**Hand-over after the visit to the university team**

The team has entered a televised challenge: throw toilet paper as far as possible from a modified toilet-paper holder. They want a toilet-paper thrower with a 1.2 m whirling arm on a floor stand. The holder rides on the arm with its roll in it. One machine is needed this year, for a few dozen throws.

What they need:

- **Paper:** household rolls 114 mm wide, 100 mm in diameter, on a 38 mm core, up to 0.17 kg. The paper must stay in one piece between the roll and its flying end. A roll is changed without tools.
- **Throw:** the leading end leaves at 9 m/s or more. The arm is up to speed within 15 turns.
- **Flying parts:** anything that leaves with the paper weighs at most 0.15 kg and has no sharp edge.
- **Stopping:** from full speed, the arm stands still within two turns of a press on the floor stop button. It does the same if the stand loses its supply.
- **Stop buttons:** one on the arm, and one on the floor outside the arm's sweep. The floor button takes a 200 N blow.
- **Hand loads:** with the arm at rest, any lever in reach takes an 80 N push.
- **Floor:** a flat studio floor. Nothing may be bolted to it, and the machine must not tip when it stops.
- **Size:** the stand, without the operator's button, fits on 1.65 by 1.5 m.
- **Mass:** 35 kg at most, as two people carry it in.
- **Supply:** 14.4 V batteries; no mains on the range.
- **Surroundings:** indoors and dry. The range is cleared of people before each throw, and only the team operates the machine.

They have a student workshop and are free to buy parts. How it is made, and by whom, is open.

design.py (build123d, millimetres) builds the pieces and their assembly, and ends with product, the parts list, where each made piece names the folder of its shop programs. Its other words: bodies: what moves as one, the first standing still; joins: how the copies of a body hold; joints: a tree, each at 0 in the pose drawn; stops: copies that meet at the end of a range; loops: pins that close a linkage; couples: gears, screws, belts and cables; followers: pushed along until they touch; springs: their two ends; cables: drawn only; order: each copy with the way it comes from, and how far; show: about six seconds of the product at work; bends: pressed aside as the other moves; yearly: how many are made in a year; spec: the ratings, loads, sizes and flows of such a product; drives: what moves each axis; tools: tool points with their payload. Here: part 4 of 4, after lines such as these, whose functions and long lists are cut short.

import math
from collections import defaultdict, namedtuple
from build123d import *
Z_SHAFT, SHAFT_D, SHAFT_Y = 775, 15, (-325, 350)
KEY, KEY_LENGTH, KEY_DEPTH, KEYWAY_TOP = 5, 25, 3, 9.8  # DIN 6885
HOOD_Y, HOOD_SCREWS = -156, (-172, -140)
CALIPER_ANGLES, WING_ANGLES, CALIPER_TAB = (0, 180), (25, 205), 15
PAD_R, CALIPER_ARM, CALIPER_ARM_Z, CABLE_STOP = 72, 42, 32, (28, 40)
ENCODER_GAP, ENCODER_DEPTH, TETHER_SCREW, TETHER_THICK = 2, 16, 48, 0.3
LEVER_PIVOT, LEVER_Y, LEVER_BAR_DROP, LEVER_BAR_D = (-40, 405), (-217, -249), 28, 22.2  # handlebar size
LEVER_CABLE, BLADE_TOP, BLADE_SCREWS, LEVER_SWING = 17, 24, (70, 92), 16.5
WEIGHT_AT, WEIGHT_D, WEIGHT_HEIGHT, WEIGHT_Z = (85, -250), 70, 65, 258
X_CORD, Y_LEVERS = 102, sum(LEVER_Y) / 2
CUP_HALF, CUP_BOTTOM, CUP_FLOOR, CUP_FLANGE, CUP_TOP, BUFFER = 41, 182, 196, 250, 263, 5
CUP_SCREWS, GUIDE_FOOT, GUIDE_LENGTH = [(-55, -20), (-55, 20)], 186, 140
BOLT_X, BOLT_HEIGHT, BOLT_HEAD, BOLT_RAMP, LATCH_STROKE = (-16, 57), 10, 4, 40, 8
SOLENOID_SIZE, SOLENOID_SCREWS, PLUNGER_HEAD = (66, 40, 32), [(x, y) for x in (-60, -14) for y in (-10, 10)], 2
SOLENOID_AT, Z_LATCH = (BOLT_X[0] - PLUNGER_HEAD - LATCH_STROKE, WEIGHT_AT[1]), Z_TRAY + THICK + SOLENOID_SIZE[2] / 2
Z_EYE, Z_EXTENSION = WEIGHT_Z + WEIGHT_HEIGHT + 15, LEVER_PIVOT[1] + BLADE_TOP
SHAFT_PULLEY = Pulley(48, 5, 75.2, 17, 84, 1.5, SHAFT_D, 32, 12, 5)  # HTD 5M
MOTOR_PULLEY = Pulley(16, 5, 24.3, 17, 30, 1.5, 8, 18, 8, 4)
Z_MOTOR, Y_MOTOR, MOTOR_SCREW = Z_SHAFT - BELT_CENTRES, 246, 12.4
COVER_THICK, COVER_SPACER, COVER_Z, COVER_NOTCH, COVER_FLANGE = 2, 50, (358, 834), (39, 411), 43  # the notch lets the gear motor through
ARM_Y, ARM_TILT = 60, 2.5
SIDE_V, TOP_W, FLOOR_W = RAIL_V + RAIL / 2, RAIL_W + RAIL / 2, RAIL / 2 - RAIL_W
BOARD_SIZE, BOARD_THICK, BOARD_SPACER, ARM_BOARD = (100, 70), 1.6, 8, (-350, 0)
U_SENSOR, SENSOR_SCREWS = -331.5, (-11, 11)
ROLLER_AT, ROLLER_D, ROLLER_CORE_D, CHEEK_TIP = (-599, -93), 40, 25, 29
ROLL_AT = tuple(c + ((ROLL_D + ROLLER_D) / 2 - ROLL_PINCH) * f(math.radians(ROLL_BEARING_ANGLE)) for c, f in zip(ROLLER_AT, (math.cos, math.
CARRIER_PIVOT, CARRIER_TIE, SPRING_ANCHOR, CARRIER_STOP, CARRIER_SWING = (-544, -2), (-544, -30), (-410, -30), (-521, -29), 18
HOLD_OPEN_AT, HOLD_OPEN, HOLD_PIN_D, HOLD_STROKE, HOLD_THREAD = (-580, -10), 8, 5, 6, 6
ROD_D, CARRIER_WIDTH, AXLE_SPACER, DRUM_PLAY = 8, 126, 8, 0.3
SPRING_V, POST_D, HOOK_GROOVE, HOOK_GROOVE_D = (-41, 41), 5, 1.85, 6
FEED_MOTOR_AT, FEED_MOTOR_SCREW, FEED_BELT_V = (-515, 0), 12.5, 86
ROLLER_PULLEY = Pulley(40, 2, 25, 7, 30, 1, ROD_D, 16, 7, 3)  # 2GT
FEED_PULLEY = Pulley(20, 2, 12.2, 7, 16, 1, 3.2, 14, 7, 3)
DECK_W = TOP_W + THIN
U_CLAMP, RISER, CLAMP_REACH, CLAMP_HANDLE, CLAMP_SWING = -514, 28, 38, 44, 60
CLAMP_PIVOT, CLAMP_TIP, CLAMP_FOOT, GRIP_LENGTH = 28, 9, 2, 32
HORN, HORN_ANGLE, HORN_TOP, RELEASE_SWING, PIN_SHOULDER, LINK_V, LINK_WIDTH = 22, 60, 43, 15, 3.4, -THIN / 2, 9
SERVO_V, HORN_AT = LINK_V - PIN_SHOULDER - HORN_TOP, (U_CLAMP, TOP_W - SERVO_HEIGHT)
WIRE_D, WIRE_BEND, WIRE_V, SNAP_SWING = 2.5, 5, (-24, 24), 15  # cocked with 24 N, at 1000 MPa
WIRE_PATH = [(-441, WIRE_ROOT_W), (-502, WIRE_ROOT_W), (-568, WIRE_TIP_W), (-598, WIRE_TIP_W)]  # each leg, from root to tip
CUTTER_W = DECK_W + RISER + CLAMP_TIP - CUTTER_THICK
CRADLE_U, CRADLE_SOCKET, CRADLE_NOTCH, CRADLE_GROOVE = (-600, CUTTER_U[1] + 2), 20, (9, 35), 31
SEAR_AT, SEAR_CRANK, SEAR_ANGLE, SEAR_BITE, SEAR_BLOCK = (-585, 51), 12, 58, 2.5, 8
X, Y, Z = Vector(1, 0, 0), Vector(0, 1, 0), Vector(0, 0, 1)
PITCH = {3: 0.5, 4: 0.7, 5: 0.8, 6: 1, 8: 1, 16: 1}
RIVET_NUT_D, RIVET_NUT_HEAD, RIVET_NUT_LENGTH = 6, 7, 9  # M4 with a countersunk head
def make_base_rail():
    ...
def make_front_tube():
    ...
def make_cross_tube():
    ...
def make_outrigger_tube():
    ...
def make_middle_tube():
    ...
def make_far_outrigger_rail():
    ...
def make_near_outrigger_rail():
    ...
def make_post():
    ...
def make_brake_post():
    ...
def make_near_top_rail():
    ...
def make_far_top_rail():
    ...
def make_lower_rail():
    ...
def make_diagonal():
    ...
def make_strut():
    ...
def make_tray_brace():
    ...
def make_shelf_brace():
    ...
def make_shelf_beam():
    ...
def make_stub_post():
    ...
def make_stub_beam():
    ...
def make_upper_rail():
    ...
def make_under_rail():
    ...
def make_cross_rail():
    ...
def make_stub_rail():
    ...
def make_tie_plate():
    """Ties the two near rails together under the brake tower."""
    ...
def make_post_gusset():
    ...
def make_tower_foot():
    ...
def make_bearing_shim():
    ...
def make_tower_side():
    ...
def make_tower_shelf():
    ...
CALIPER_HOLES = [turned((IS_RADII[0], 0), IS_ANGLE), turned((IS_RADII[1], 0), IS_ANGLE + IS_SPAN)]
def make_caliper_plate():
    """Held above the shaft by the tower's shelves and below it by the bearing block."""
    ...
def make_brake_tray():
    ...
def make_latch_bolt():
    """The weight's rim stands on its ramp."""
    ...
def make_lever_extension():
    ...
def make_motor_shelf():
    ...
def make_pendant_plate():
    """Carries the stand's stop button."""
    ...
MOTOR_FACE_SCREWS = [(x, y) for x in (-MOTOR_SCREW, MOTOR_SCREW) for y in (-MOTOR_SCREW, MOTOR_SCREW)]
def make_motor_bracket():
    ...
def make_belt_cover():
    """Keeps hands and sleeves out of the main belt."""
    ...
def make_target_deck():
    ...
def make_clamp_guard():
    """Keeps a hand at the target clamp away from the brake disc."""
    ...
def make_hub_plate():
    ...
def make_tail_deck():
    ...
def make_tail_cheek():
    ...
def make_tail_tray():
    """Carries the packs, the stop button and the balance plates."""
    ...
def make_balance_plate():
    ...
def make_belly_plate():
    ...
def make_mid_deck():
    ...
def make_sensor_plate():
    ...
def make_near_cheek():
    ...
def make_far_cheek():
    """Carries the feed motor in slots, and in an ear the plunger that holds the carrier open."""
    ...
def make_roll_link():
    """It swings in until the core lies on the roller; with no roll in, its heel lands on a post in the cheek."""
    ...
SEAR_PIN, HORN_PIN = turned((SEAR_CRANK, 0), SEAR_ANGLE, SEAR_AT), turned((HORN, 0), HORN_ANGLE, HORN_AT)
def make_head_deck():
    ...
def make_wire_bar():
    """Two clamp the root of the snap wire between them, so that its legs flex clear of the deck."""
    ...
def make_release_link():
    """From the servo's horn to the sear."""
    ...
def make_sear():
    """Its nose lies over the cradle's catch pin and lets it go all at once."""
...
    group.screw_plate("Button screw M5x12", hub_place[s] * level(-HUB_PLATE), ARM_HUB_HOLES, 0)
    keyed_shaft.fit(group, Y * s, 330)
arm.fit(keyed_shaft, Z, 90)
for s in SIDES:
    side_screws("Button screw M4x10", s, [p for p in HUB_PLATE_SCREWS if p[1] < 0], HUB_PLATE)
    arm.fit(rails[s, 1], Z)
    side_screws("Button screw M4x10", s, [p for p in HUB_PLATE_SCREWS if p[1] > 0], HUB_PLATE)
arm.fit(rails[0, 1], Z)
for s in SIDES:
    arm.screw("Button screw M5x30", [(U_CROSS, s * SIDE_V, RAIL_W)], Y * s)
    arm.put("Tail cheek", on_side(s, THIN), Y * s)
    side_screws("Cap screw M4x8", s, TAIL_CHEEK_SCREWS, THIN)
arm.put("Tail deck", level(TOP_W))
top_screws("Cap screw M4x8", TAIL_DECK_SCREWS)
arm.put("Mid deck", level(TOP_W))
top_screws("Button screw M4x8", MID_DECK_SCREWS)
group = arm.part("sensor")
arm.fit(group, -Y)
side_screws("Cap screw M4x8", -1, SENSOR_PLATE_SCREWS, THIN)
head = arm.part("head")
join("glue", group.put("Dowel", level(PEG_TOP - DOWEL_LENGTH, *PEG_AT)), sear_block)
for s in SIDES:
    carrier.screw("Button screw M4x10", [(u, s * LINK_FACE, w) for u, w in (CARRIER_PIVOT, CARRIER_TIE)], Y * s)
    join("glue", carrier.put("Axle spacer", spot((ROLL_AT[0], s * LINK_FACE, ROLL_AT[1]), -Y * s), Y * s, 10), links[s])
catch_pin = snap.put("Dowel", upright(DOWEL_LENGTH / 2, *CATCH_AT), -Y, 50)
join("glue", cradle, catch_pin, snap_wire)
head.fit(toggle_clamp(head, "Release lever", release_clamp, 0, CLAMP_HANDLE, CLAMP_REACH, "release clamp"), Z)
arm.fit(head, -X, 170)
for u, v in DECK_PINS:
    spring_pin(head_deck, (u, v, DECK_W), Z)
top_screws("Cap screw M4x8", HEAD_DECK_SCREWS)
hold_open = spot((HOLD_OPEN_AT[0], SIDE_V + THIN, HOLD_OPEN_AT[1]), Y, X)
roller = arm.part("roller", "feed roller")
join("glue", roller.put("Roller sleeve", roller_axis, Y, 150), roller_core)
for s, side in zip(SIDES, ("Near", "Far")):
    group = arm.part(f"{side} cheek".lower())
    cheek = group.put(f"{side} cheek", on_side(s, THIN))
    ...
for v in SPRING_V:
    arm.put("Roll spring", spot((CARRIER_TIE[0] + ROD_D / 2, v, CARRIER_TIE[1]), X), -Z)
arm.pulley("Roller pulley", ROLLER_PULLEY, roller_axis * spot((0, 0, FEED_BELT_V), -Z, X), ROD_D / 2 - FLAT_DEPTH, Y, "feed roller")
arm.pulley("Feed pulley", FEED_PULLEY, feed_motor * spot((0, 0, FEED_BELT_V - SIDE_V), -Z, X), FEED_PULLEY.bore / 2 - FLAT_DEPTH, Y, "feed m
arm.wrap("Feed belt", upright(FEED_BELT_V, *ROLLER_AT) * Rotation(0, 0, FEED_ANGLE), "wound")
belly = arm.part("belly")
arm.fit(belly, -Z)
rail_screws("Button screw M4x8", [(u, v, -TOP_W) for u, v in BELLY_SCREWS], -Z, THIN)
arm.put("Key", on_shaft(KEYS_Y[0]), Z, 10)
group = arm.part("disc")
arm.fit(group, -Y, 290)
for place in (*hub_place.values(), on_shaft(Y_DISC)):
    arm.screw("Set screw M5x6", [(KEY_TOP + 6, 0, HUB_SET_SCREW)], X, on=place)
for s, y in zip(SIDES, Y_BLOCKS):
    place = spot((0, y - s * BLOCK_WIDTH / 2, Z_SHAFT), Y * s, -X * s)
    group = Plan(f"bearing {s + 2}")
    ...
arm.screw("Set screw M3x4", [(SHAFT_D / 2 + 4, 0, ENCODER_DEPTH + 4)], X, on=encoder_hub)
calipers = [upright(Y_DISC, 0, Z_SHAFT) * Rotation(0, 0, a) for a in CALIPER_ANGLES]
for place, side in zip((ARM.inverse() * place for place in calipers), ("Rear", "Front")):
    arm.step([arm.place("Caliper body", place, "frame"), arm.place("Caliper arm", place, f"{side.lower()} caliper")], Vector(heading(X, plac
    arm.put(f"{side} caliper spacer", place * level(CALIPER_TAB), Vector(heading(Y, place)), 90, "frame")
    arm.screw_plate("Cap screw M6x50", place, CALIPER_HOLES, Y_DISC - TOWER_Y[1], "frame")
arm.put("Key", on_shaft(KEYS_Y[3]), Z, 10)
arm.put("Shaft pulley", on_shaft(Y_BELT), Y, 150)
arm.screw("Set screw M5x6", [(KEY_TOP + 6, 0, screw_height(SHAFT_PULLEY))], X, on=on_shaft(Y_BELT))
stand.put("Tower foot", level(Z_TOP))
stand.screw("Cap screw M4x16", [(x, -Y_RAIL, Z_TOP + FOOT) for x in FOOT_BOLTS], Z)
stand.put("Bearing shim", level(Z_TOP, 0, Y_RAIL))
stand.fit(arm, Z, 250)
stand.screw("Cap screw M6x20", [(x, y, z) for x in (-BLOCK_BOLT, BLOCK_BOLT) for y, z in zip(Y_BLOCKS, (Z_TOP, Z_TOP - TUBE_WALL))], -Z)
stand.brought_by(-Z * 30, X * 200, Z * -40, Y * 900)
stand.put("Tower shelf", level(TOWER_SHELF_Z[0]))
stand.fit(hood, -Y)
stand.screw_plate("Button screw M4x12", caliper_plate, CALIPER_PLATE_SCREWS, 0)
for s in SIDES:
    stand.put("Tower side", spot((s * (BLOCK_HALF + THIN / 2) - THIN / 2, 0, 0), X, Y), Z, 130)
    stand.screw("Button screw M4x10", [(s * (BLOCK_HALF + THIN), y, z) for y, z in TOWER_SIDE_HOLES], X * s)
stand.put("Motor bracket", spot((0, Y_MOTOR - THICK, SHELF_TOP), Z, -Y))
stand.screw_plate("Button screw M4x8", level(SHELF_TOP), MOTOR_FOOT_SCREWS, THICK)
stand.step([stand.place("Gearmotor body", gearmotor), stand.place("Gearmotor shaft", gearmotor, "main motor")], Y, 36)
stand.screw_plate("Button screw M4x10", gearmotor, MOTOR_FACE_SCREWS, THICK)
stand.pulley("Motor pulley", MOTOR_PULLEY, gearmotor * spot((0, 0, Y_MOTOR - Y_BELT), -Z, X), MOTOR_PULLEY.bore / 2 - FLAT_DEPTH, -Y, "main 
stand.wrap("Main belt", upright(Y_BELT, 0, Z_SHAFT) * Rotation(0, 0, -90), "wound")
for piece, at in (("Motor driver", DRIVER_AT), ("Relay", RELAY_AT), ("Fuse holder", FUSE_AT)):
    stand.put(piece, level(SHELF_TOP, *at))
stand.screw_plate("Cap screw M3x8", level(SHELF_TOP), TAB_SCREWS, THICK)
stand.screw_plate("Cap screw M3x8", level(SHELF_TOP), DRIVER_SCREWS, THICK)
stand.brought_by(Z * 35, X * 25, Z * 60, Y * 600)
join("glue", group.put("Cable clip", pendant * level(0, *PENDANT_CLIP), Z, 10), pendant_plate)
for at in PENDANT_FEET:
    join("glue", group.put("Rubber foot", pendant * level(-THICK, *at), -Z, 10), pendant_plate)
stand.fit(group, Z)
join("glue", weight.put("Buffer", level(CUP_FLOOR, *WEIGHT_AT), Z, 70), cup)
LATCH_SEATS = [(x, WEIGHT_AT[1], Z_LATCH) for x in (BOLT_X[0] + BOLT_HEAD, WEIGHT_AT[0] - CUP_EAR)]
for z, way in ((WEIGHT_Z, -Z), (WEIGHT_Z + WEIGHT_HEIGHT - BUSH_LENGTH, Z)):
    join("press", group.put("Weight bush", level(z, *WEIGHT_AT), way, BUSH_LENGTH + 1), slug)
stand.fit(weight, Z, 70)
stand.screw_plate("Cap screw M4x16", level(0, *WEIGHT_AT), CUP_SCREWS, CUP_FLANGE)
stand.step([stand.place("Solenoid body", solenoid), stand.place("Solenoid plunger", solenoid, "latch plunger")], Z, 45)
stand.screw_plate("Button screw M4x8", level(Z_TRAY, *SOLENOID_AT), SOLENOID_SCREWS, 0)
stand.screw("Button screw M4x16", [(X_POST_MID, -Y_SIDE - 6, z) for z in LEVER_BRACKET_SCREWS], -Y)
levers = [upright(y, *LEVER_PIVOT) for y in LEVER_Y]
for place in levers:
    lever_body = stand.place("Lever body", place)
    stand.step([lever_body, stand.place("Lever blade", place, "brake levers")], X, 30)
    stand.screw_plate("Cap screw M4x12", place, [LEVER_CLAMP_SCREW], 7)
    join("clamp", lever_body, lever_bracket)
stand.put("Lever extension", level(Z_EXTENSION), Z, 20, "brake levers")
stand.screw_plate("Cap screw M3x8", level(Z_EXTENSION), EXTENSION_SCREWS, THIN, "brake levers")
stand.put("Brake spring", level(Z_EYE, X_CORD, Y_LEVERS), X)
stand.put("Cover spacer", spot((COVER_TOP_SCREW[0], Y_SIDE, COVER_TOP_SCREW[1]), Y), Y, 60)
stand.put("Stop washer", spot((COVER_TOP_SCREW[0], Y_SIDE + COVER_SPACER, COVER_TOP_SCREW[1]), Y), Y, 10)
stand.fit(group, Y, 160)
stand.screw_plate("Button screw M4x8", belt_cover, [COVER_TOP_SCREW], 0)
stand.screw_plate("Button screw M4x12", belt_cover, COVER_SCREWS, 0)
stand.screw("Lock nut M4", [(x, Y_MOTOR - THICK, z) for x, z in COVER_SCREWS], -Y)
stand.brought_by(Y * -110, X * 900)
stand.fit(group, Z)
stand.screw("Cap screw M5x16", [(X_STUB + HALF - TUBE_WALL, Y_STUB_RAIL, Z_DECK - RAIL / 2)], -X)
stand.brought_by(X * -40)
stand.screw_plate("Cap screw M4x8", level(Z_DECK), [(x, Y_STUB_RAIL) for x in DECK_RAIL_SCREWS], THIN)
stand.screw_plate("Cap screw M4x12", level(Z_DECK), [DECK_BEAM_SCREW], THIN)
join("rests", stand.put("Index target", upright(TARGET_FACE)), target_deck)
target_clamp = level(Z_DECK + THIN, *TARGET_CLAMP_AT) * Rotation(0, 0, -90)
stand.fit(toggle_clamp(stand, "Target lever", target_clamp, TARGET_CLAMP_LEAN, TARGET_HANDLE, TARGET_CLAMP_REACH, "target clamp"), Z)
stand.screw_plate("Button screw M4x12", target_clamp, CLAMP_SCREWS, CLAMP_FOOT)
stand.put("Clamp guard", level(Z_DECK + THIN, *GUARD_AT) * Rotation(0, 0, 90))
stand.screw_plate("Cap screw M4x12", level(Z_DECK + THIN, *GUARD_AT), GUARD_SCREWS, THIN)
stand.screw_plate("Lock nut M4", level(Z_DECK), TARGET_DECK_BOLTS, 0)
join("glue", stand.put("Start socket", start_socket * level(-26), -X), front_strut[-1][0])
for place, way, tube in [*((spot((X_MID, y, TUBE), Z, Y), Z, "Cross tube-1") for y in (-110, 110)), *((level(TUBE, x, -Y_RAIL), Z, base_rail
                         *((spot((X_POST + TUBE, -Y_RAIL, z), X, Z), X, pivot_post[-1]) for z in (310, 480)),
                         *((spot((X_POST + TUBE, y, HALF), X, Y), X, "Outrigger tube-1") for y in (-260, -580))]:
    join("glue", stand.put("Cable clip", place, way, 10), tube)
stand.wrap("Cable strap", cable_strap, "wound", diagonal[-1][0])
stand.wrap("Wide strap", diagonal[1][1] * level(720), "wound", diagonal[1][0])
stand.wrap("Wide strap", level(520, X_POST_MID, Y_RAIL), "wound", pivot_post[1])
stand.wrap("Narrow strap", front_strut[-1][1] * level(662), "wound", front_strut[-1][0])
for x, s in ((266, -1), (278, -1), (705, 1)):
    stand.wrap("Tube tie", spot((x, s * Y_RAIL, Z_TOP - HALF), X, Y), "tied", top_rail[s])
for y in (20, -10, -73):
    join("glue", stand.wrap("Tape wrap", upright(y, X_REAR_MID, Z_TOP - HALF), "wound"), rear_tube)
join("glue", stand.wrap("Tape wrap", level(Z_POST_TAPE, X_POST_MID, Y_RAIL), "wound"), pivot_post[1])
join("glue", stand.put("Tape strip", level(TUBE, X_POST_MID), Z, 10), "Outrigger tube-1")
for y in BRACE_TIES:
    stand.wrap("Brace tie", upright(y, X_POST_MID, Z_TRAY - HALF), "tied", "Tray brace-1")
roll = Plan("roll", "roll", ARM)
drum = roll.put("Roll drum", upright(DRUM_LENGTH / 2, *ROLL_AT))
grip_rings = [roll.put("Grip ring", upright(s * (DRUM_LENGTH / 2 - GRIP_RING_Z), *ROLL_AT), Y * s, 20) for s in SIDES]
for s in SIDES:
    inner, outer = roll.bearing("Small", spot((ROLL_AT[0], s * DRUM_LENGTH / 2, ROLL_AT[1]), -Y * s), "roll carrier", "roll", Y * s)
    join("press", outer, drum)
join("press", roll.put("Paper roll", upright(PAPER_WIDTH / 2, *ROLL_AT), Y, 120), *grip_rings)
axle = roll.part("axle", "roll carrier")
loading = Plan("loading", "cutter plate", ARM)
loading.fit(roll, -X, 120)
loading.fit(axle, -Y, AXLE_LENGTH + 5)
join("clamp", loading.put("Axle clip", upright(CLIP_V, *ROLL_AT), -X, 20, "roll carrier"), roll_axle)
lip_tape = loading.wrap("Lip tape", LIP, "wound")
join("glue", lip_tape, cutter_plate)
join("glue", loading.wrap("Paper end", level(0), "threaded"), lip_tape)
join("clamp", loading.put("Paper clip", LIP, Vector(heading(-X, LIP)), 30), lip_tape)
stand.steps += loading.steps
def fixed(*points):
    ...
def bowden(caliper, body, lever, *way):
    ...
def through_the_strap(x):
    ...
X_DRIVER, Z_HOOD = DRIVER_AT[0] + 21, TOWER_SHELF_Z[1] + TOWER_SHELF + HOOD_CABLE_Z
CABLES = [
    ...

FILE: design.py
    bowden(calipers[0], "rear caliper", levers[1], fixed((109, -103, 862), (91, -112, 897), (64, -130, 915), (38, -151, 915), (20, HOOD_Y, Z_HOOD), (-22, HOOD_Y, Z_HOOD), (-72, -152, 875), (-128, -158, 748)), through_the_strap(-5),
           fixed((-252, -215, 555), (-280, -250, 439), (-304, -285, 323), (-340, -325, 196), (-395, -355, 112), (-447, -370, 92), (-453, -365, 178), (-398, -335, 260), (-315, -305, 346), (-224, -270, 413))),
    bowden(calipers[1], "front caliper", levers[0], fixed((-135, -135, 672)), through_the_strap(5), fixed((-262, -198, 562), (-298, -212, 522), (-285, -220, 470), (-223, -220, 438))),
]

def copies(piece, shape):
    return [place * shape for place in PLACES[piece]]


if __name__ == "__main__":
    assembly = Compound(children=[
        *copies("Front tube", make_front_tube()),  # Front tube
        *copies("Base rail", make_base_rail()),  # Base rail
        *copies("Cross tube", make_cross_tube()),  # Cross tube
        *copies("Outrigger tube", make_outrigger_tube()),  # Outrigger tube
        *copies("Middle tube", make_middle_tube()),  # Middle tube
        *copies("Near outrigger rail", make_near_outrigger_rail()),  # Near outrigger rail
        *copies("Far outrigger rail", make_far_outrigger_rail()),  # Far outrigger rail
        *copies("Brake post", make_brake_post()),  # Brake post
        *copies("Post", make_post()),  # Post
        *copies("Near top rail", make_near_top_rail()),  # Near top rail
        *copies("Far top rail", make_far_top_rail()),  # Far top rail
        *copies("Diagonal", make_diagonal()),  # Diagonal
        *copies("Strut", make_strut()),  # Strut
        *copies("Lower rail", make_lower_rail()),  # Lower rail
        *copies("Tray brace", make_tray_brace()),  # Tray brace
        *copies("Shelf brace", make_shelf_brace()),  # Shelf brace
        *copies("Shelf beam", make_shelf_beam()),  # Shelf beam
        *copies("Stub post", make_stub_post()),  # Stub post
        *copies("Stub beam", make_stub_beam()),  # Stub beam
        *copies("Upper rail", make_upper_rail()),  # Upper rail
        *copies("Under rail", make_under_rail()),  # Under rail
        *copies("Cross rail", make_cross_rail()),  # Cross rail
        *copies("Stub rail", make_stub_rail()),  # Stub rail
        *copies("Tie plate", make_tie_plate()),  # Tie plate
        *copies("Post gusset", make_post_gusset()),  # Post gusset
        *copies("Motor shelf", make_motor_shelf()),  # Motor shelf
        *copies("Brake tray", make_brake_tray()),  # Brake tray
        *copies("Tower foot", make_tower_foot()),  # Tower foot
        *copies("Bearing shim", make_bearing_shim()),  # Bearing shim
        *copies("Tower side", make_tower_side()),  # Tower side
        *copies("Tower shelf", make_tower_shelf()),  # Tower shelf
        *copies("Caliper plate", make_caliper_plate()),  # Caliper plate
        *copies("Latch bolt", make_latch_bolt()),  # Latch bolt
        *copies("Lever extension", make_lever_extension()),  # Lever extension
        *copies("Target deck", make_target_deck()),  # Target deck
        *copies("Hub plate", make_hub_plate()),  # Hub plate
        *copies("Tail deck", make_tail_deck()),  # Tail deck
        *copies("Tail cheek", make_tail_cheek()),  # Tail cheek
        *copies("Tail tray", make_tail_tray()),  # Tail tray
        *copies("Belly plate", make_belly_plate()),  # Belly plate
        *copies("Mid deck", make_mid_deck()),  # Mid deck
        *copies("Sensor plate", make_sensor_plate()),  # Sensor plate
        *copies("Near cheek", make_near_cheek()),  # Near cheek
        *copies("Far cheek", make_far_cheek()),  # Far cheek
        *copies("Roll link", make_roll_link()),  # Roll link
        *copies("Clamp guard", make_clamp_guard()),  # Clamp guard
        *copies("Belt cover", make_belt_cover()),  # Belt cover
        *copies("Head deck", make_head_deck()),  # Head deck
        *copies("Wire bar", make_wire_bar()),  # Wire bar
        *copies("Release link", make_release_link()),  # Release link
        *copies("Sear", make_sear()),  # Sear
        *copies("Sear block", make_sear_block()),  # Sear block
        *copies("Pendant plate", make_pendant_plate()),  # Pendant plate
        *copies("Arm hub", make_arm_hub()),  # Arm hub
        *copies("Disc hub", make_disc_hub()),  # Disc hub
        *copies("Shaft collar", make_shaft_collar()),  # Shaft collar
        *copies("Bearing block", make_bearing_block()),  # Bearing block
        *copies("Carrier rod", make_carrier_rod()),  # Carrier rod
        *copies("Roll axle", make_roll_axle()),  # Roll axle
        *copies("Guide rod", make_guide_rod()),  # Guide rod
        *copies("Roller core", make_roller_core()),  # Roller core
        *copies("Main shaft", make_main_shaft()),  # Main shaft
        *copies("Balance plate", make_balance_plate()),  # Balance plate
        *copies("Brake weight", make_brake_weight()),  # Brake weight
        *copies("Motor bracket", make_motor_bracket()),  # Motor bracket
        *copies("Cutter plate", make_cutter_plate()),  # Cutter plate
        *copies("Roll drum", make_roll_drum()),  # Roll drum
        *copies("Roller sleeve", make_roller_sleeve()),  # Roller sleeve
        *copies("Buffer", make_buffer()),  # Buffer
        *copies("Snap wire", make_snap_wire()),  # Snap wire
        *copies("Roll spring", make_roll_spring()),  # Roll spring
        *copies("Latch spring", make_latch_spring()),  # Latch spring
        *copies("Brake spring", make_brake_spring()),  # Brake spring
        *copies("Controller board", make_controller_board()),  # Controller board
        *copies("Holder body", make_holder_body()),  # Holder body
        *copies("Front caliper spacer", make_caliper_spacer()),  # Front caliper spacer
        *copies("Snap cradle", make_snap_cradle()),  # Snap cradle
        *copies("Cable hood", make_cable_hood()),  # Cable hood
        *copies("Lever bracket", make_lever_bracket()),  # Lever bracket
        *copies("Servo bracket", make_servo_bracket()),  # Servo bracket
        *copies("Clamp riser", make_clamp_riser()),  # Clamp riser
        *copies("Cover cap", make_cover_cap()),  # Cover cap
        *copies("Rear caliper spacer", make_caliper_spacer()),  # Rear caliper spacer
        *copies("Weight cup", make_weight_cup()),  # Weight cup
        *copies("Index target", make_index_target()),  # Index target
        *copies("Stop box", make_stop_box()),  # Stop box
        *copies("Cap screw M3x6", make_cap_screw(3, 6)),  # Cap screw M3x6
        *copies("Cap screw M3x8", make_cap_screw(3, 8)),  # Cap screw M3x8
        *copies("Cap screw M3x20", make_cap_screw(3, 20)),  # Cap screw M3x20
        *copies("Cap screw M4x8", make_cap_screw(4, 8)),  # Cap screw M4x8
        *copies("Cap screw M4x12", make_cap_screw(4, 12)),  # Cap screw M4x12
        *copies("Cap screw M4x16", make_cap_screw(4, 16)),  # Cap screw M4x16
        *copies("Cap screw M4x40", make_cap_screw(4, 40)),  # Cap screw M4x40
        *copies("Cap screw M5x16", make_cap_screw(5, 16)),  # Cap screw M5x16
        *copies("Cap screw M6x20", make_cap_screw(6, 20)),  # Cap screw M6x20
        *copies("Cap screw M6x30", make_cap_screw(6, 30)),  # Cap screw M6x30
        *copies("Cap screw M6x50", make_cap_screw(6, 50)),  # Cap screw M6x50
        *copies("Button screw M4x8", make_button_screw(4, 8)),  # Button screw M4x8
        *copies("Button screw M4x10", make_button_screw(4, 10)),  # Button screw M4x10
        *copies("Button screw M4x12", make_button_screw(4, 12)),  # Button screw M4x12
        *copies("Button screw M4x16", make_button_screw(4, 16)),  # Button screw M4x16
        *copies("Button screw M5x8", make_button_screw(5, 8)),  # Button screw M5x8
        *copies("Button screw M5x12", make_button_screw(5, 12)),  # Button screw M5x12
        *copies("Button screw M5x30", make_button_screw(5, 30)),  # Button screw M5x30
        *copies("Tapping screw 2.9x9.5", make_tapping_screw(9.5)),  # Tapping screw 2.9x9.5
        *copies("Tapping screw 2.9x13", make_tapping_screw(13)),  # Tapping screw 2.9x13
        *copies("Tapping screw 2.9x16", make_tapping_screw(16)),  # Tapping screw 2.9x16
        *copies("Set screw M3x4", make_set_screw(3, 4)),  # Set screw M3x4
        *copies("Set screw M4x5", make_set_screw(4, 5)),  # Set screw M4x5
        *copies("Set screw M5x6", make_set_screw(5, 6)),  # Set screw M5x6
        *copies("Lock nut M4", make_lock_nut(4)),  # Lock nut M4
        *copies("Lock nut M6", make_lock_nut(6)),  # Lock nut M6
        *copies("Main bearing inner ring", make_main_inner_ring()),  # Main bearing inner ring
        *copies("Main bearing outer ring", make_main_outer_ring()),  # Main bearing outer ring
        *copies("Washer", make_washer()),  # Washer
        *copies("Grip ring", make_grip_ring()),  # Grip ring
        *copies("Spring post", make_spring_post()),  # Spring post
        *copies("Blanking plug", make_blanking_plug()),  # Blanking plug
        *copies("Cable clip", make_cable_clip()),  # Cable clip
        *copies("Lead tie", make_lead_tie()),  # Lead tie
        *copies("Arm fuse", make_fuse_holder()),  # Arm fuse
        *copies("Small bearing inner ring", make_small_inner_ring()),  # Small bearing inner ring
        *copies("Small bearing outer ring", make_small_outer_ring()),  # Small bearing outer ring
        *copies("Flanged bearing inner ring", make_small_inner_ring()),  # Flanged bearing inner ring
        *copies("Flanged bearing outer ring", make_flanged_outer_ring()),  # Flanged bearing outer ring
        *copies("Slot nut", make_slot_nut()),  # Slot nut
        *copies("Rivet nut", make_rivet_nut()),  # Rivet nut
        *copies("Shoulder screw", make_shoulder_screw()),  # Shoulder screw
        *copies("Board spacer", make_board_spacer()),  # Board spacer
        *copies("Stop washer", make_stop_washer()),  # Stop washer
        *copies("Cover spacer", make_cover_spacer()),  # Cover spacer
        *copies("Axle spacer", make_axle_spacer()),  # Axle spacer
        *copies("Axle clip", make_axle_clip()),  # Axle clip
        *copies("Hold-open body", make_hold_open_body()),  # Hold-open body
        *copies("Hold-open pin", make_hold_open_pin()),  # Hold-open pin
        *copies("Stay sleeve", make_stay_sleeve()),  # Stay sleeve
        *copies("Weight bush", make_weight_bush()),  # Weight bush
        *copies("Dowel", make_dowel()),  # Dowel
        *copies("Spring pin", make_spring_pin()),  # Spring pin
        *copies("Rubber foot", make_rubber_foot()),  # Rubber foot
        *copies("Eye bolt", make_eye_bolt()),  # Eye bolt
        *copies("Key", make_key()),  # Key
        *copies("Corner bracket", make_corner_bracket()),  # Corner bracket
        *copies("Tube tie", make_tube_tie()),  # Tube tie
        *copies("Tape wrap", make_tape_wrap()),  # Tape wrap
        *copies("Tape strip", make_tape_strip()),  # Tape strip
        *copies("Brace tie", make_brace_tie()),  # Brace tie
        *copies("Rail tie", make_rail_tie()),  # Rail tie
        *copies("Pack tie", make_pack_tie()),  # Pack tie
        *copies("Wide strap", make_wide_strap()),  # Wide strap
        *copies("Narrow strap", make_narrow_strap()),  # Narrow strap
        *copies("Cable strap", make_cable_strap()),  # Cable strap
        *copies("Shaft pulley", make_pulley(SHAFT_PULLEY)),  # Shaft pulley
        *copies("Motor pulley", make_pulley(MOTOR_PULLEY)),  # Motor pulley
        *copies("Roller pulley", make_pulley(ROLLER_PULLEY)),  # Roller pulley
        *copies("Feed pulley", make_pulley(FEED_PULLEY)),  # Feed pulley
        *copies("Main belt", make_main_belt()),  # Main belt
        *copies("Feed belt", make_feed_belt()),  # Feed belt
        *copies("Gearmotor body", make_gearmotor_body()),  # Gearmotor body
        *copies("Gearmotor shaft", make_gearmotor_shaft()),  # Gearmotor shaft
        *copies("Feed motor body", make_feed_motor_body()),  # Feed motor body
        *copies("Feed motor rotor", make_feed_motor_rotor()),  # Feed motor rotor
        *copies("Servo case", make_servo_case()),  # Servo case
        *copies("Servo horn", make_servo_horn()),  # Servo horn
        *copies("Solenoid body", make_solenoid_body()),  # Solenoid body
        *copies("Solenoid plunger", make_solenoid_plunger()),  # Solenoid plunger
        *copies("Encoder body", make_encoder_body()),  # Encoder body
        *copies("Encoder tether", make_encoder_tether()),  # Encoder tether
        *copies("Encoder hub", make_encoder_hub()),  # Encoder hub
        *copies("Brake disc", make_brake_disc()),  # Brake disc
        *copies("Caliper body", make_caliper_body()),  # Caliper body
        *copies("Caliper arm", make_caliper_arm()),  # Caliper arm
        *copies("Lever body", make_lever_body()),  # Lever body
        *copies("Lever blade", make_lever_blade()),  # Lever blade
        *copies("Release clamp base", make_clamp_base()),  # Release clamp base
        *copies("Release lever", make_release_lever()),  # Release lever
        *copies("Target clamp base", make_clamp_base()),  # Target clamp base
        *copies("Target lever", make_target_lever()),  # Target lever
        *copies("Clamp grip", make_clamp_grip()),  # Clamp grip
        *copies("Clamp tip", make_clamp_tip()),  # Clamp tip
        *copies("Arm pack", make_battery_pack()),  # Arm pack
        *copies("Stand pack", make_battery_pack()),  # Stand pack
        *copies("Start socket", make_start_socket()),  # Start socket
        *copies("Stop button", make_stop_button()),  # Stop button
        *copies("Button nut", make_button_nut()),  # Button nut
        *copies("Index sensor", make_index_sensor()),  # Index sensor
        *copies("Motor driver", make_motor_driver()),  # Motor driver
        *copies("Relay", make_relay()),  # Relay
        *copies("Fuse holder", make_fuse_holder()),  # Fuse holder
        *copies("Paper roll", make_paper_roll()),  # Paper roll
        *copies("Paper end", make_paper_end()),  # Paper end
        *copies("Lip tape", make_lip_tape()),  # Lip tape
        *copies("Paper clip", make_paper_clip()),  # Paper clip
    ])

EXTRUDED, SHEET, BAR = "aluminium 6063-T6", "aluminium 5052-H32", "aluminium 6061-T6"
BLACK, WHITE = "black plastic", "white plastic"
GEARMOTOR = "brushed DC gear motor, size 775, 14.4 V 100 W, 14:1, 400 rpm, 1.8 N m"
FEED_MOTOR = "brushed DC motor, size 545, 14.4 V 30 W, 8000 rpm"
PACK = "NiMH battery pack 7.2 V 3 Ah, six sub-C cells"
SERVO = "digital metal-gear servo 40 x 20, 333 Hz, 5 V, 2.1 N m, with 22 mm horn"
MAIN_BEARING = "self-aligning ball bearing 1202, 15x35x11"
ENCODER = "hollow-shaft incremental encoder 5 V, 360 lines with index, bore 15, with spring tether"
SOLENOID = "box-frame push solenoid 14 V 24 W, stroke 8, 30 N, 60 N seated"
HOLD_OPEN_PLUNGER = "index plunger M8x1 with rest position, pin 5, stroke 6"
CALIPER, LEVER = "short-pull bicycle disc brake caliper, 9:1 from cable to pads, rear IS mount, with pad adjusters and return spring", "short-pull bicycle brake lever with adjuster, for a 22.2 bar"
RELEASE_CLAMP, TARGET_CLAMP = "toggle clamp 500 N with upright handle, locking open and shut", "toggle clamp 500 N with leaning handle"


def made(folder, material, finish="aluminium", **more):
    return {"folder": folder, "material": material, "finish": finish, **more}


def unit(name, finish, material, grams, **more):
    return {"bought": name, "finish": finish, "material": material, "grams": grams, **more}


def female(d, start, end):
    return {"male": False, "d": d, "pitch": PITCH[d], "from": list(start), "to": list(end)}


def male(d, start, end):
    return female(d, start, end) | {"male": True}


def pulley_thread(p):
    return [female(p.screw, (p.hub_d / 2, 0, screw_height(p)), (KEYWAY_TOP if p.bore == SHAFT_D else p.bore / 2, 0, screw_height(p)))]


def hinge(name, on, at, axis=Y, frame=Location(), **more):
    return {"name": name, "type": "hinge", "on": on, "moves": name, "at": point(at, frame), "axis": heading(axis, frame), **more}


def slide(name, on, at, axis, frame=Location(), **more):
    return hinge(name, on, at, axis, frame, **more) | {"type": "slide"}


def head_hinge(name, at, on="arm", v=0, axis=Y, **more):
    return hinge(name, on, (at[0], v, at[1]), axis, ARM, **more)


WEIGHT_DROP, WEIGHT_LIFT = WEIGHT_Z - CUP_FLOOR - BUFFER, GUIDE_FOOT + GUIDE_LENGTH - WEIGHT_Z - WEIGHT_HEIGHT
ARMED, RELEASED, UNLATCHED = {"release clamp": CLAMP_SWING}, {"release horn": RELEASE_SWING}, {"latch plunger": LATCH_STROKE}

product = {
    "name": "Toilet-paper thrower with whirling arm",
    "yearly": 1,
    "pieces": {
        "Front tube": made("front_tube", EXTRUDED),
        "Base rail": made("base_rail", EXTRUDED),
        "Cross tube": made("cross_tube", EXTRUDED),
        "Outrigger tube": made("outrigger_tube", EXTRUDED),
        "Middle tube": made("middle_tube", EXTRUDED),
        "Near outrigger rail": made("near_outrigger_rail", EXTRUDED),
        "Far outrigger rail": made("far_outrigger_rail", EXTRUDED),
        "Brake post": made("brake_post", EXTRUDED),
        "Post": made("post", EXTRUDED),
        "Near top rail": made("near_top_rail", EXTRUDED),
        "Far top rail": made("far_top_rail", EXTRUDED),
        "Diagonal": made("diagonal", EXTRUDED),
        "Strut": made("strut", EXTRUDED),
        "Lower rail": made("lower_rail", EXTRUDED),
        "Tray brace": made("tray_brace", EXTRUDED),
        "Shelf brace": made("shelf_brace", EXTRUDED),
        "Shelf beam": made("shelf_beam", EXTRUDED),
        "Stub post": made("stub_post", EXTRUDED),
        "Stub beam": made("stub_beam", EXTRUDED),
        "Upper rail": made("upper_rail", EXTRUDED),
        "Under rail": made("under_rail", EXTRUDED),
        "Cross rail": made("cross_rail", EXTRUDED),
        "Stub rail": made("stub_rail", EXTRUDED),
        "Tie plate": made("tie_plate", SHEET),
        "Post gusset": made("post_gusset", SHEET),
        "Motor shelf": made("motor_shelf", SHEET),
        "Brake tray": made("brake_tray", SHEET),
        "Tower foot": made("tower_foot", SHEET),
        "Bearing shim": made("bearing_shim", SHEET),
        "Tower side": made("tower_side", SHEET),
        "Tower shelf": made("tower_shelf", SHEET),
        "Caliper plate": made("caliper_plate", SHEET),
        "Latch bolt": made("latch_bolt", "stainless steel 304", "stainless steel"),
        "Lever extension": made("lever_extension", SHEET),
        "Target deck": made("target_deck", SHEET),
        "Hub plate": made("hub_plate", SHEET),
        "Tail deck": made("tail_deck", SHEET),
        "Tail cheek": made("tail_cheek", SHEET),
        "Tail tray": made("tail_tray", SHEET),
        "Belly plate": made("belly_plate", SHEET),
        "Mid deck": made("mid_deck", SHEET),
        "Sensor plate": made("sensor_plate", SHEET),
        "Near cheek": made("near_cheek", SHEET),
        "Far cheek": made("far_cheek", SHEET),
        "Roll link": made("roll_link", SHEET),
        "Clamp guard": made("clamp_guard", SHEET),
        "Belt cover": made("belt_cover", SHEET),
        "Head deck": made("head_deck", SHEET),
        "Wire bar": made("wire_bar", SHEET),
        "Release link": made("release_link", SHEET),
        "Sear": made("sear", "stainless steel 304", "stainless steel"),
        "Sear block": made("sear_block", SHEET),
        "Pendant plate": made("pendant_plate", SHEET),
        "Arm hub": made("arm_hub", BAR),
        "Disc hub": made("disc_hub", "steel C45", "steel"),  # quenched and tempered
        "Shaft collar": made("shaft_collar", BAR),
        "Bearing block": made("bearing_block", BAR),
        "Carrier rod": made("carrier_rod", BAR),
        "Roll axle": made("roll_axle", "steel C45", "steel"),
        "Guide rod": made("guide_rod", "steel C45", "steel"),
        "Roller core": made("roller_core", BAR),
        "Main shaft": made("main_shaft", "steel C45", "steel"),
        "Balance plate": made("balance_plate", "mild steel S235", "#5a5042 paint"),
        "Brake weight": made("brake_weight", "mild steel S235", "#5a5042 paint"),
        "Motor bracket": made("motor_bracket", "mild steel S235", "zinc steel"),
        "Cutter plate": made("cutter_plate", "stainless steel 304", "stainless steel"),
        "Roll drum": made("roll_drum", "acetal (POM)", BLACK),
        "Roller sleeve": made("roller_sleeve", "rubber NR", "#3a5a96 rubber"),
        "Buffer": made("buffer", "rubber NR", "black rubber"),
        "Snap wire": made("snap_wire", "spring steel", "steel", flexible=True),
        "Roll spring": made("roll_spring", "spring steel", "steel"),
        "Latch spring": made("latch_spring", "spring steel", "steel"),
        "Brake spring": made("brake_spring", "spring steel", "steel"),
        "Controller board": made("controller_board", "FR4", "#1d6b3c plastic"),
        "Holder body": made("holder_body", "PETG", BLACK),
        "Front caliper spacer": made("caliper_spacer", "PETG", BLACK),
        "Snap cradle": made("snap_cradle", "PETG", BLACK),
        "Cable hood": made("cable_hood", "PETG", BLACK),
        "Lever bracket": made("lever_bracket", "PETG", BLACK),
        "Servo bracket": made("servo_bracket", "PETG", WHITE),
        "Clamp riser": made("clamp_riser", "PETG", WHITE),
        "Cover cap": made("cover_cap", "PETG", WHITE),
        "Rear caliper spacer": made("caliper_spacer", "PETG", WHITE),
        "Weight cup": made("weight_cup", "PETG", WHITE),
        "Index target": made("index_target", "PETG", WHITE),
        "Stop box": made("stop_box", "PETG", "#ecd51c plastic"),
        "Cap screw M3x6": {"bought": "ISO4762 M3x6"},
        "Cap screw M3x8": {"bought": "ISO4762 M3x8"},
        "Cap screw M3x20": {"bought": "ISO4762 M3x20"},
        "Cap screw M4x8": {"bought": "ISO4762 M4x8", "finish": "blackened steel"},
        "Cap screw M4x12": {"bought": "ISO4762 M4x12"},
        "Cap screw M4x16": {"bought": "ISO4762 M4x16"},
        "Cap screw M4x40": {"bought": "ISO4762 M4x40"},
        "Cap screw M5x16": {"bought": "ISO4762 M5x16"},
        "Cap screw M6x20": {"bought": "ISO4762 M6x20"},
        "Cap screw M6x30": {"bought": "ISO4762 M6x30"},
        "Cap screw M6x50": {"bought": "ISO4762 M6x50"},
        "Button screw M4x8": {"bought": "ISO7380 M4x8"},
        "Button screw M4x10": {"bought": "ISO7380 M4x10"},
        "Button screw M4x12": {"bought": "ISO7380 M4x12"},
        "Button screw M4x16": {"bought": "ISO7380 M4x16"},
        "Button screw M5x8": {"bought": "ISO7380 M5x8"},
        "Button screw M5x12": {"bought": "ISO7380 M5x12"},
        "Button screw M5x30": {"bought": "ISO7380 M5x30"},
        "Tapping screw 2.9x9.5": {"bought": "TAPPING 2.9x9.5"},
        "Tapping screw 2.9x13": {"bought": "TAPPING 2.9x13"},
        "Tapping screw 2.9x16": {"bought": "TAPPING 2.9x16"},
        "Set screw M3x4": {"bought": "ISO4026 M3x4"},
        "Set screw M4x5": {"bought": "ISO4026 M4x5"},
        "Set screw M5x6": {"bought": "ISO4026 M5x6"},
        "Lock nut M4": {"bought": "ISO10511 M4"},
        "Lock nut M6": {"bought": "ISO7040 M6"},
        "Main bearing inner ring": unit(MAIN_BEARING, "steel", "steel", 16),
        "Main bearing outer ring": unit(MAIN_BEARING, "steel", "steel", 33),
        "Washer": {"bought": "ISO7089 M4"},
        "Grip ring": {"bought": "ORING 33x3"},
        "Spring post": unit("spring post M4 with head, 5 x 18", "steel", "steel", 4, threads=[male(4, (0, 0, 0), (0, 0, -5))]),
        "Blanking plug": unit("snap-in blanking plug for a 38 mm hole", "#a9abad plastic", "LDPE", 2),
        "Cable clip": unit("self-adhesive cable clip, 16 wide", BLACK, "PA6", 1),
        "Lead tie": unit("cable tie 4 x 150", WHITE, "PA6", 0.7, flexible=True),
        "Arm fuse": unit("blade fuse holder with 15 A fuse", BLACK, "PA6", 12),
        "Small bearing inner ring": {"bought": "BEARING 688"},
        "Small bearing outer ring": {"bought": "BEARING 688"},
        "Flanged bearing inner ring": unit("flanged ball bearing F688ZZ 8x16x5", "steel", "steel", 1.2),
        "Flanged bearing outer ring": unit("flanged ball bearing F688ZZ 8x16x5", "steel", "steel", 3.2),
        "Slot nut": unit("T-slot nut M4 with spring ball, for a 6 mm slot", "steel", "steel", 2, threads=[female(4, (0, 0, -1), (0, 0, -5.3))]),
        "Rivet nut": unit("rivet nut M4 with countersunk head, for a 6 mm hole", "zinc steel", "steel", 1.1, threads=[female(4, (0, 0, -3.5), (0, 0, -RIVET_NUT_LENGTH))]),
        "Shoulder screw": unit("shoulder screw, shoulder 4 x 3.4, M3", "steel", "steel", 1.3, threads=[male(3, (0, 0, -PIN_SHOULDER), (0, 0, -PIN_SHOULDER - 4))]),
        "Board spacer": unit("hex spacer M3 x 8, male and female", "brass", "brass", 1.7, threads=[male(3, (0, 0, 0), (0, 0, -5)), female(3, (0, 0, BOARD_SPACER), (0, 0, BOARD_SPACER - 6))]),
        "Stop washer": unit("large washer ISO 7093 M4", "steel", "steel", 0.8),
        "Cover spacer": unit("hex spacer M4 x 50, male and female", "zinc steel", "steel", 16, threads=[male(4, (0, 0, 0), (0, 0, -8)), female(4, (0, 0, COVER_SPACER), (0, 0, COVER_SPACER - 10))]),
        "Axle spacer": unit("spacer sleeve 8 x 10 x 8", "aluminium", "aluminium", 0.6),
        "Axle clip": unit("R-clip of 1.4 wire, for an 8 mm shaft", "zinc steel", "spring steel", 0.8, flexible=True),
        "Hold-open body": unit(HOLD_OPEN_PLUNGER, "zinc steel", "steel", 4, threads=[male(8, (0, 0, 0), (0, 0, -HOLD_THREAD))]),
        "Hold-open pin": unit(HOLD_OPEN_PLUNGER, BLACK, "steel", 6),
        "Stay sleeve": unit("spacer sleeve 5.3 x 10 x 15", "aluminium", "aluminium", 2.3),
        "Weight bush": unit("dry-running plastic plain bush 8 x 10 x 10", "#d8d2b0 plastic", "acetal (POM)", 0.4),
        "Dowel": {"bought": "ISO2338 3x28"},
        "Spring pin": unit("spring pin ISO 8752 4x16", "blackened steel", "spring steel", 1),
        "Rubber foot": {"bought": "FOOT 10x3"},
        "Eye bolt": unit("eye bolt M4", "steel", "steel", 5, threads=[male(4, (0, 0, 0), (0, 0, -8))]),
        "Key": unit("parallel key DIN 6885 A 5x5x25", "steel", "steel", 4.7),
        "Corner bracket": unit("extruded corner bracket 55 x 55 x 25 with slots and relieved heel", "aluminium", "aluminium", 43),
        "Tube tie": unit("cable tie 4 x 150", WHITE, "PA6", 0.7, flexible=True),
        "Tape wrap": unit("cloth tape, 25 wide", "#6fbf94 fabric", "fabric", 1, flexible=True),
        "Tape strip": unit("cloth tape, 25 wide", "#6fbf94 fabric", "fabric", 0.5, flexible=True),
        "Brace tie": unit("cable tie 4 x 150", WHITE, "PA6", 0.7, flexible=True),
        "Rail tie": unit("cable tie 4 x 250", WHITE, "PA6", 1, flexible=True),
        "Pack tie": unit("cable tie 4 x 200", WHITE, "PA6", 1, flexible=True),
        "Wide strap": unit("hook and loop wrap, 90 wide", "black fabric", "fabric", 8, flexible=True),
        "Narrow strap": unit("hook and loop strap, 25 wide", "black fabric", "fabric", 3, flexible=True),
        "Cable strap": unit("hook and loop strap, 36 wide", "black fabric", "fabric", 4, flexible=True),
        "Shaft pulley": unit("timing pulley HTD 5M, 48 teeth, bore 15 with keyway", "aluminium", "aluminium", 245, threads=pulley_thread(SHAFT_PULLEY)),
        "Motor pulley": unit("timing pulley HTD 5M, 16 teeth, D-bore 8", "blackened steel", "steel", 68, threads=pulley_thread(MOTOR_PULLEY)),
        "Roller pulley": unit("timing pulley 2GT, 40 teeth, bore 8", "aluminium", "aluminium", 14, threads=pulley_thread(ROLLER_PULLEY)),
        "Feed pulley": unit("timing pulley 2GT, 20 teeth, bore 3.2", "aluminium", "aluminium", 5, threads=pulley_thread(FEED_PULLEY)),
        "Main belt": unit("timing belt HTD 950-5M-15", "black rubber", "rubber", 55),
        "Feed belt": unit("timing belt 310-2GT-6", "black rubber", "rubber", 3),
        "Gearmotor body": unit(GEARMOTOR, "steel", "steel", 690, threads=[female(4, (x, y, 0), (x, y, -9)) for x, y in MOTOR_FACE_SCREWS]),
        "Gearmotor shaft": unit(GEARMOTOR, "steel", "steel", 20),
        "Feed motor body": unit(FEED_MOTOR, "steel", "steel", 157, threads=[female(3, (0, s * FEED_MOTOR_SCREW, 0), (0, s * FEED_MOTOR_SCREW, -6)) for s in SIDES]),
        "Feed motor rotor": unit(FEED_MOTOR, "steel", "steel", 4),
        "Servo case": unit(SERVO, BLACK, "ABS", 55),
        "Servo horn": unit(SERVO, "#a01c1c paint", "aluminium", 5, threads=[female(3, (HORN, 0, HORN_TOP), (HORN, 0, HORN_TOP - 4))]),
        "Solenoid body": unit(SOLENOID, "zinc steel", "steel", 340, threads=[female(4, (x, y, -SOLENOID_SIZE[2] / 2), (x, y, 6 - SOLENOID_SIZE[2] / 2)) for x, y in SOLENOID_SCREWS]),
        "Solenoid plunger": unit(SOLENOID, "steel", "steel", 68),
        "Encoder body": unit(ENCODER, BLACK, "ABS", 35),
        "Encoder tether": unit(ENCODER, "stainless steel", "stainless steel", 1, flexible=True),
        "Encoder hub": unit(ENCODER, "aluminium", "aluminium", 12, threads=[female(3, (11, 0, ENCODER_DEPTH + 4), (SHAFT_D / 2, 0, ENCODER_DEPTH + 4))]),
        "Brake disc": unit("bicycle brake disc 160 mm, six bolts", "blackened steel", "stainless steel", 150),
        "Caliper body": unit(CALIPER, "black paint", "aluminium", 150, threads=[female(6, (x, y, CALIPER_TAB), (x, y, CALIPER_TAB - 8)) for x, y in CALIPER_HOLES]),
        "Caliper arm": unit(CALIPER, "black paint", "aluminium", 25),
        "Lever body": unit(LEVER, "black paint", "aluminium", 55, threads=[female(4, (*LEVER_CLAMP_SCREW, -1), (*LEVER_CLAMP_SCREW, -6))]),
        "Lever blade": unit(LEVER, "black paint", "aluminium", 35, threads=[female(3, (x, BLADE_TOP, 0), (x, BLADE_TOP - 7, 0)) for x in BLADE_SCREWS]),
        "Release clamp base": unit(RELEASE_CLAMP, "zinc steel", "steel", 28),
        "Release lever": unit(RELEASE_CLAMP, "zinc steel", "steel", 38),
        "Target clamp base": unit(TARGET_CLAMP, "zinc steel", "steel", 28),
        "Target lever": unit(TARGET_CLAMP, "zinc steel", "steel", 48),
        "Clamp grip": unit("vinyl grip for a toggle clamp", "#d0161c plastic", "PVC", 4),
        "Clamp tip": unit("rubber spindle cap for a toggle clamp", "black rubber", "rubber", 1),
        "Arm pack": unit(PACK, "#a9dc5c plastic", "PVC", 350),
        "Stand pack": unit(PACK, WHITE, "PVC", 350),
        "Start socket": unit("two-pole socket for the start switch, self-adhesive", WHITE, "PA6", 3),
        "Stop button": unit("latching emergency stop switch 16 mm, normally closed, 24 V 10 A", "#d0161c plastic", "ABS", 18, threads=[male(16, (0, 0, 0), (0, 0, -12))]),
        "Button nut": unit("panel nut M16x1", BLACK, "PA6", 1, threads=[female(16, (0, 0, 0), (0, 0, 4))]),
        "Index sensor": unit("reflective photoelectric sensor 5 V 20 mA", BLACK, "ABS", 12, threads=[female(3, (0, y, 0), (0, y, -8)) for y in SENSOR_SCREWS]),
        "Motor driver": unit("brushed DC motor driver 30 V 30 A with current limit", "aluminium", "aluminium", 75),
        "Relay": unit("automotive relay 12 V 40 A", BLACK, "PA6", 35),
        "Fuse holder": unit("blade fuse holder with 30 A fuse", BLACK, "PA6", 12),
        "Paper roll": unit("toilet paper roll, 114 wide", "#f1ebe0 paper", "paper", 130),
        "Paper end": unit("free end of the toilet paper, 114 wide", "#f1ebe0 paper", "paper", 0.4, flexible=True),
        "Lip tape": unit("cloth tape, 50 wide", "#6fbf94 fabric", "fabric", 1.5, flexible=True),
        "Paper clip": unit("foldback clip, 51 wide, without its handles", "black paint", "spring steel", 9, flexible=True),
    },
    "bodies": dict(BODIES),

    "joins": JOINS,
    "joints": [
        hinge("swing", "frame", (0, ARM_Y, Z_SHAFT)) | {"moves": "arm"},
        hinge("main motor", "frame", (0, Y_MOTOR, Z_MOTOR)),
        # The range is that with a full roll. As the paper runs out it goes on to -28; with no roll the links land on their posts at -30
        head_hinge("roll carrier", CARRIER_PIVOT, range=[0, CARRIER_SWING]),
        slide("hold-open pin", "arm", (0, 0, 0), -Z, ARM * hold_open, range=[0, HOLD_STROKE], after={"roll carrier": HOLD_OPEN}, holds_by=["Hold-open body-1", "Hold-open pin-1"]),
        head_hinge("roll", ROLL_AT, "roll carrier"),
        head_hinge("feed roller", ROLLER_AT),
        head_hinge("feed motor", FEED_MOTOR_AT, v=SIDE_V),
        head_hinge("release clamp", (U_CLAMP, DECK_W + RISER + CLAMP_PIVOT), range=[0, CLAMP_SWING], holds_by=["Release clamp base-1", "Release lever-1"]),
        head_hinge("release horn", HORN_AT, v=LINK_V - PIN_SHOULDER, axis=-Y, range=[0, RELEASE_SWING], after=ARMED),
        head_hinge("release link", HORN_PIN, "release horn", LINK_V),
        head_hinge("sear", SEAR_AT, axis=-Y),
        head_hinge("snap", WIRE_PATH[1], range=[0, SNAP_SWING], flexes="Snap wire-1"),
        # The first 3 degrees of the snap lift the plate off its peg; it leaves with the paper at 10 m/s, and is fetched back for the next throw.
        slide("cutter plate", "snap", (CRADLE_U[0], 0, CUTTER_W), -X, ARM, range=[0, 120], comes_out=True, after=ARMED | RELEASED, holds_by="load"),
        slide("latch plunger", "frame", (*SOLENOID_AT, Z_LATCH), -X, range=[0, LATCH_STROKE]),
        slide("latch bolt", "frame", LATCH_SEATS[1], -X, range=[0, LATCH_STROKE]),
        slide("brake weight", "frame", (*WEIGHT_AT, WEIGHT_Z), -Z, range=[-WEIGHT_LIFT, WEIGHT_DROP]),
        hinge("brake levers", "frame", (LEVER_PIVOT[0], Y_LEVERS, LEVER_PIVOT[1])),
        hinge("rear caliper", "frame", (PAD_R, 0, CALIPER_ARM_Z), Z, calipers[0]),
        hinge("front caliper", "frame", (PAD_R, 0, CALIPER_ARM_Z), Z, calipers[1]),
        # The clamp's own over-centre link holds it shut
        hinge("target clamp", "frame", (0, 0, CLAMP_PIVOT), Y, target_clamp, range=[0, CLAMP_SWING], holds_by=["Target clamp base-1", "Target lever-1"]),
    ],
    "stops": [
        {"joint": "roll carrier", "at": 0, "between": ["Paper roll-1", "Roller sleeve-1"]},
        {"joint": "roll carrier", "at": CARRIER_SWING, "between": ["Paper roll-1", "Head deck-1"]},
        {"joint": "hold-open pin", "at": HOLD_STROKE, "between": ["Hold-open pin-1", "Hold-open body-1"]},
        {"joint": "latch plunger", "at": 0, "between": ["Solenoid plunger-1", "Solenoid body-1"]},
        {"joint": "latch plunger", "at": LATCH_STROKE, "between": ["Solenoid plunger-1", "Solenoid body-1"]},
        {"joint": "brake weight", "at": -WEIGHT_LIFT, "between": ["Brake weight-1", "Stop washer-1"]},
        {"joint": "brake weight", "at": WEIGHT_DROP, "between": ["Brake weight-1", "Buffer-1"]},
    ],
    "loops": [{"between": ["release link", "sear"], "at": point((SEAR_PIN[0], LINK_V, SEAR_PIN[1]), ARM), "axis": [0, 1, 0]}],
    "couples": [
        {"follows": "main motor", "drive": "swing", "between": ["Motor pulley-1", "Shaft pulley-1"], "belt": "Main belt-1"},
        {"follows": "feed motor", "drive": "feed roller", "between": ["Feed pulley-1", "Roller pulley-1"], "belt": "Feed belt-1"},
        {"follows": "roll", "drive": "feed roller", "between": ["Paper roll-1", "Roller sleeve-1"], "friction": True},
        {"follows": "brake levers", "drive": "brake weight", "ratio": LEVER_SWING / WEIGHT_DROP, "cable": True},
        {"follows": "rear caliper", "drive": "brake levers", "ratio": LEVER_CABLE / CALIPER_ARM, "cable": True},
        {"follows": "front caliper", "drive": "brake levers", "ratio": LEVER_CABLE / CALIPER_ARM, "cable": True},
    ],
    # The adjusters are set so that the pads bite at the end of the levers' swing. A hand lifts the weight before the bolt goes back in.
    "followers": [
        {"joint": "snap", "between": [catch_pin, "Sear-1"], "toward": 1},
        {"joint": "latch bolt", "between": ["Latch bolt-1", "Solenoid plunger-1"], "toward": 1},
        {"joint": "brake weight", "between": ["Brake weight-1", "Latch bolt-1"], "toward": 1},
    ],
    "bends": [["Paper end-1", "Paper roll-1"]],
    "springs": [
        *({"copy": f"Roll spring-{k + 1}", "from": ["roll carrier", point((CARRIER_TIE[0] + ROD_D / 2, v, CARRIER_TIE[1]), ARM)],
           "to": ["arm", point((SPRING_ANCHOR[0] - POST_D / 2, v, SPRING_ANCHOR[1]), ARM)]} for k, v in enumerate(SPRING_V)),
        {"copy": "Latch spring-1", "from": ["latch bolt", point(LATCH_SEATS[0])], "to": ["frame", point(LATCH_SEATS[1])]},
        {"copy": "Brake spring-1", "from": ["brake weight", [X_CORD, Y_LEVERS, Z_EYE]], "to": ["brake levers", [X_CORD, Y_LEVERS, Z_EXTENSION]]},
    ],
    # Arm and feed belt run unguarded, on a cleared range; start socket and stop pendant lie on the near side, outside the arm's sweep.
    "drives": [
        {"joint": "swing", "by": ["Gearmotor body-1", "Gearmotor shaft-1"], "rated": 5, "peak": 15, "speed": 800},
        {"joint": "feed roller", "by": ["Feed motor body-1", "Feed motor rotor-1"], "rated": 0.068, "peak": 0.25, "speed": 24000},
        {"joint": "release horn", "by": ["Servo case-1", "Servo horn-1"], "rated": 1, "peak": 2.1, "speed": 400},
        {"joint": "latch plunger", "by": ["Solenoid body-1", "Solenoid plunger-1"], "rated": 30, "peak": 60, "speed": 200},
    ],
    "tools": [{"on": "Roll drum-1", "at": point((ROLL_AT[0], 0, ROLL_AT[1]), ARM), "payload_kg": 0.17}],
    "cables": CABLES,
    "order": stand.steps,
    "show": [
        {"move": ARMED, "seconds": 0.7},
        {"move": {"swing": 200}, "seconds": 1.2},
        {"move": {"swing": 640, "feed roller": -1800}, "seconds": 1.6, "steady": True},
        {"move": {"swing": 660, "feed roller": -2400, **RELEASED}, "seconds": 0.6, "steady": True},
        {"move": {"swing": 700, "feed roller": -3200, "cutter plate": 120, **UNLATCHED}, "seconds": 0.8, "steady": True},
        {"move": {"swing": 840, "feed roller": -4200}, "seconds": 1.3},
    ],
    "spec": {"grams": 26000, "volts": 14.4, "loads": [{"on": "Lever extension-1", "newtons": 80, "way": [0, 0, -1], "at": [X_CORD, Y_LEVERS, Z_EXTENSION]},
                                                     {"on": "Stop button-2", "newtons": 200, "way": [0, 0, -1]}, {"joint": "swing", "newton_metres": 65}]},
}
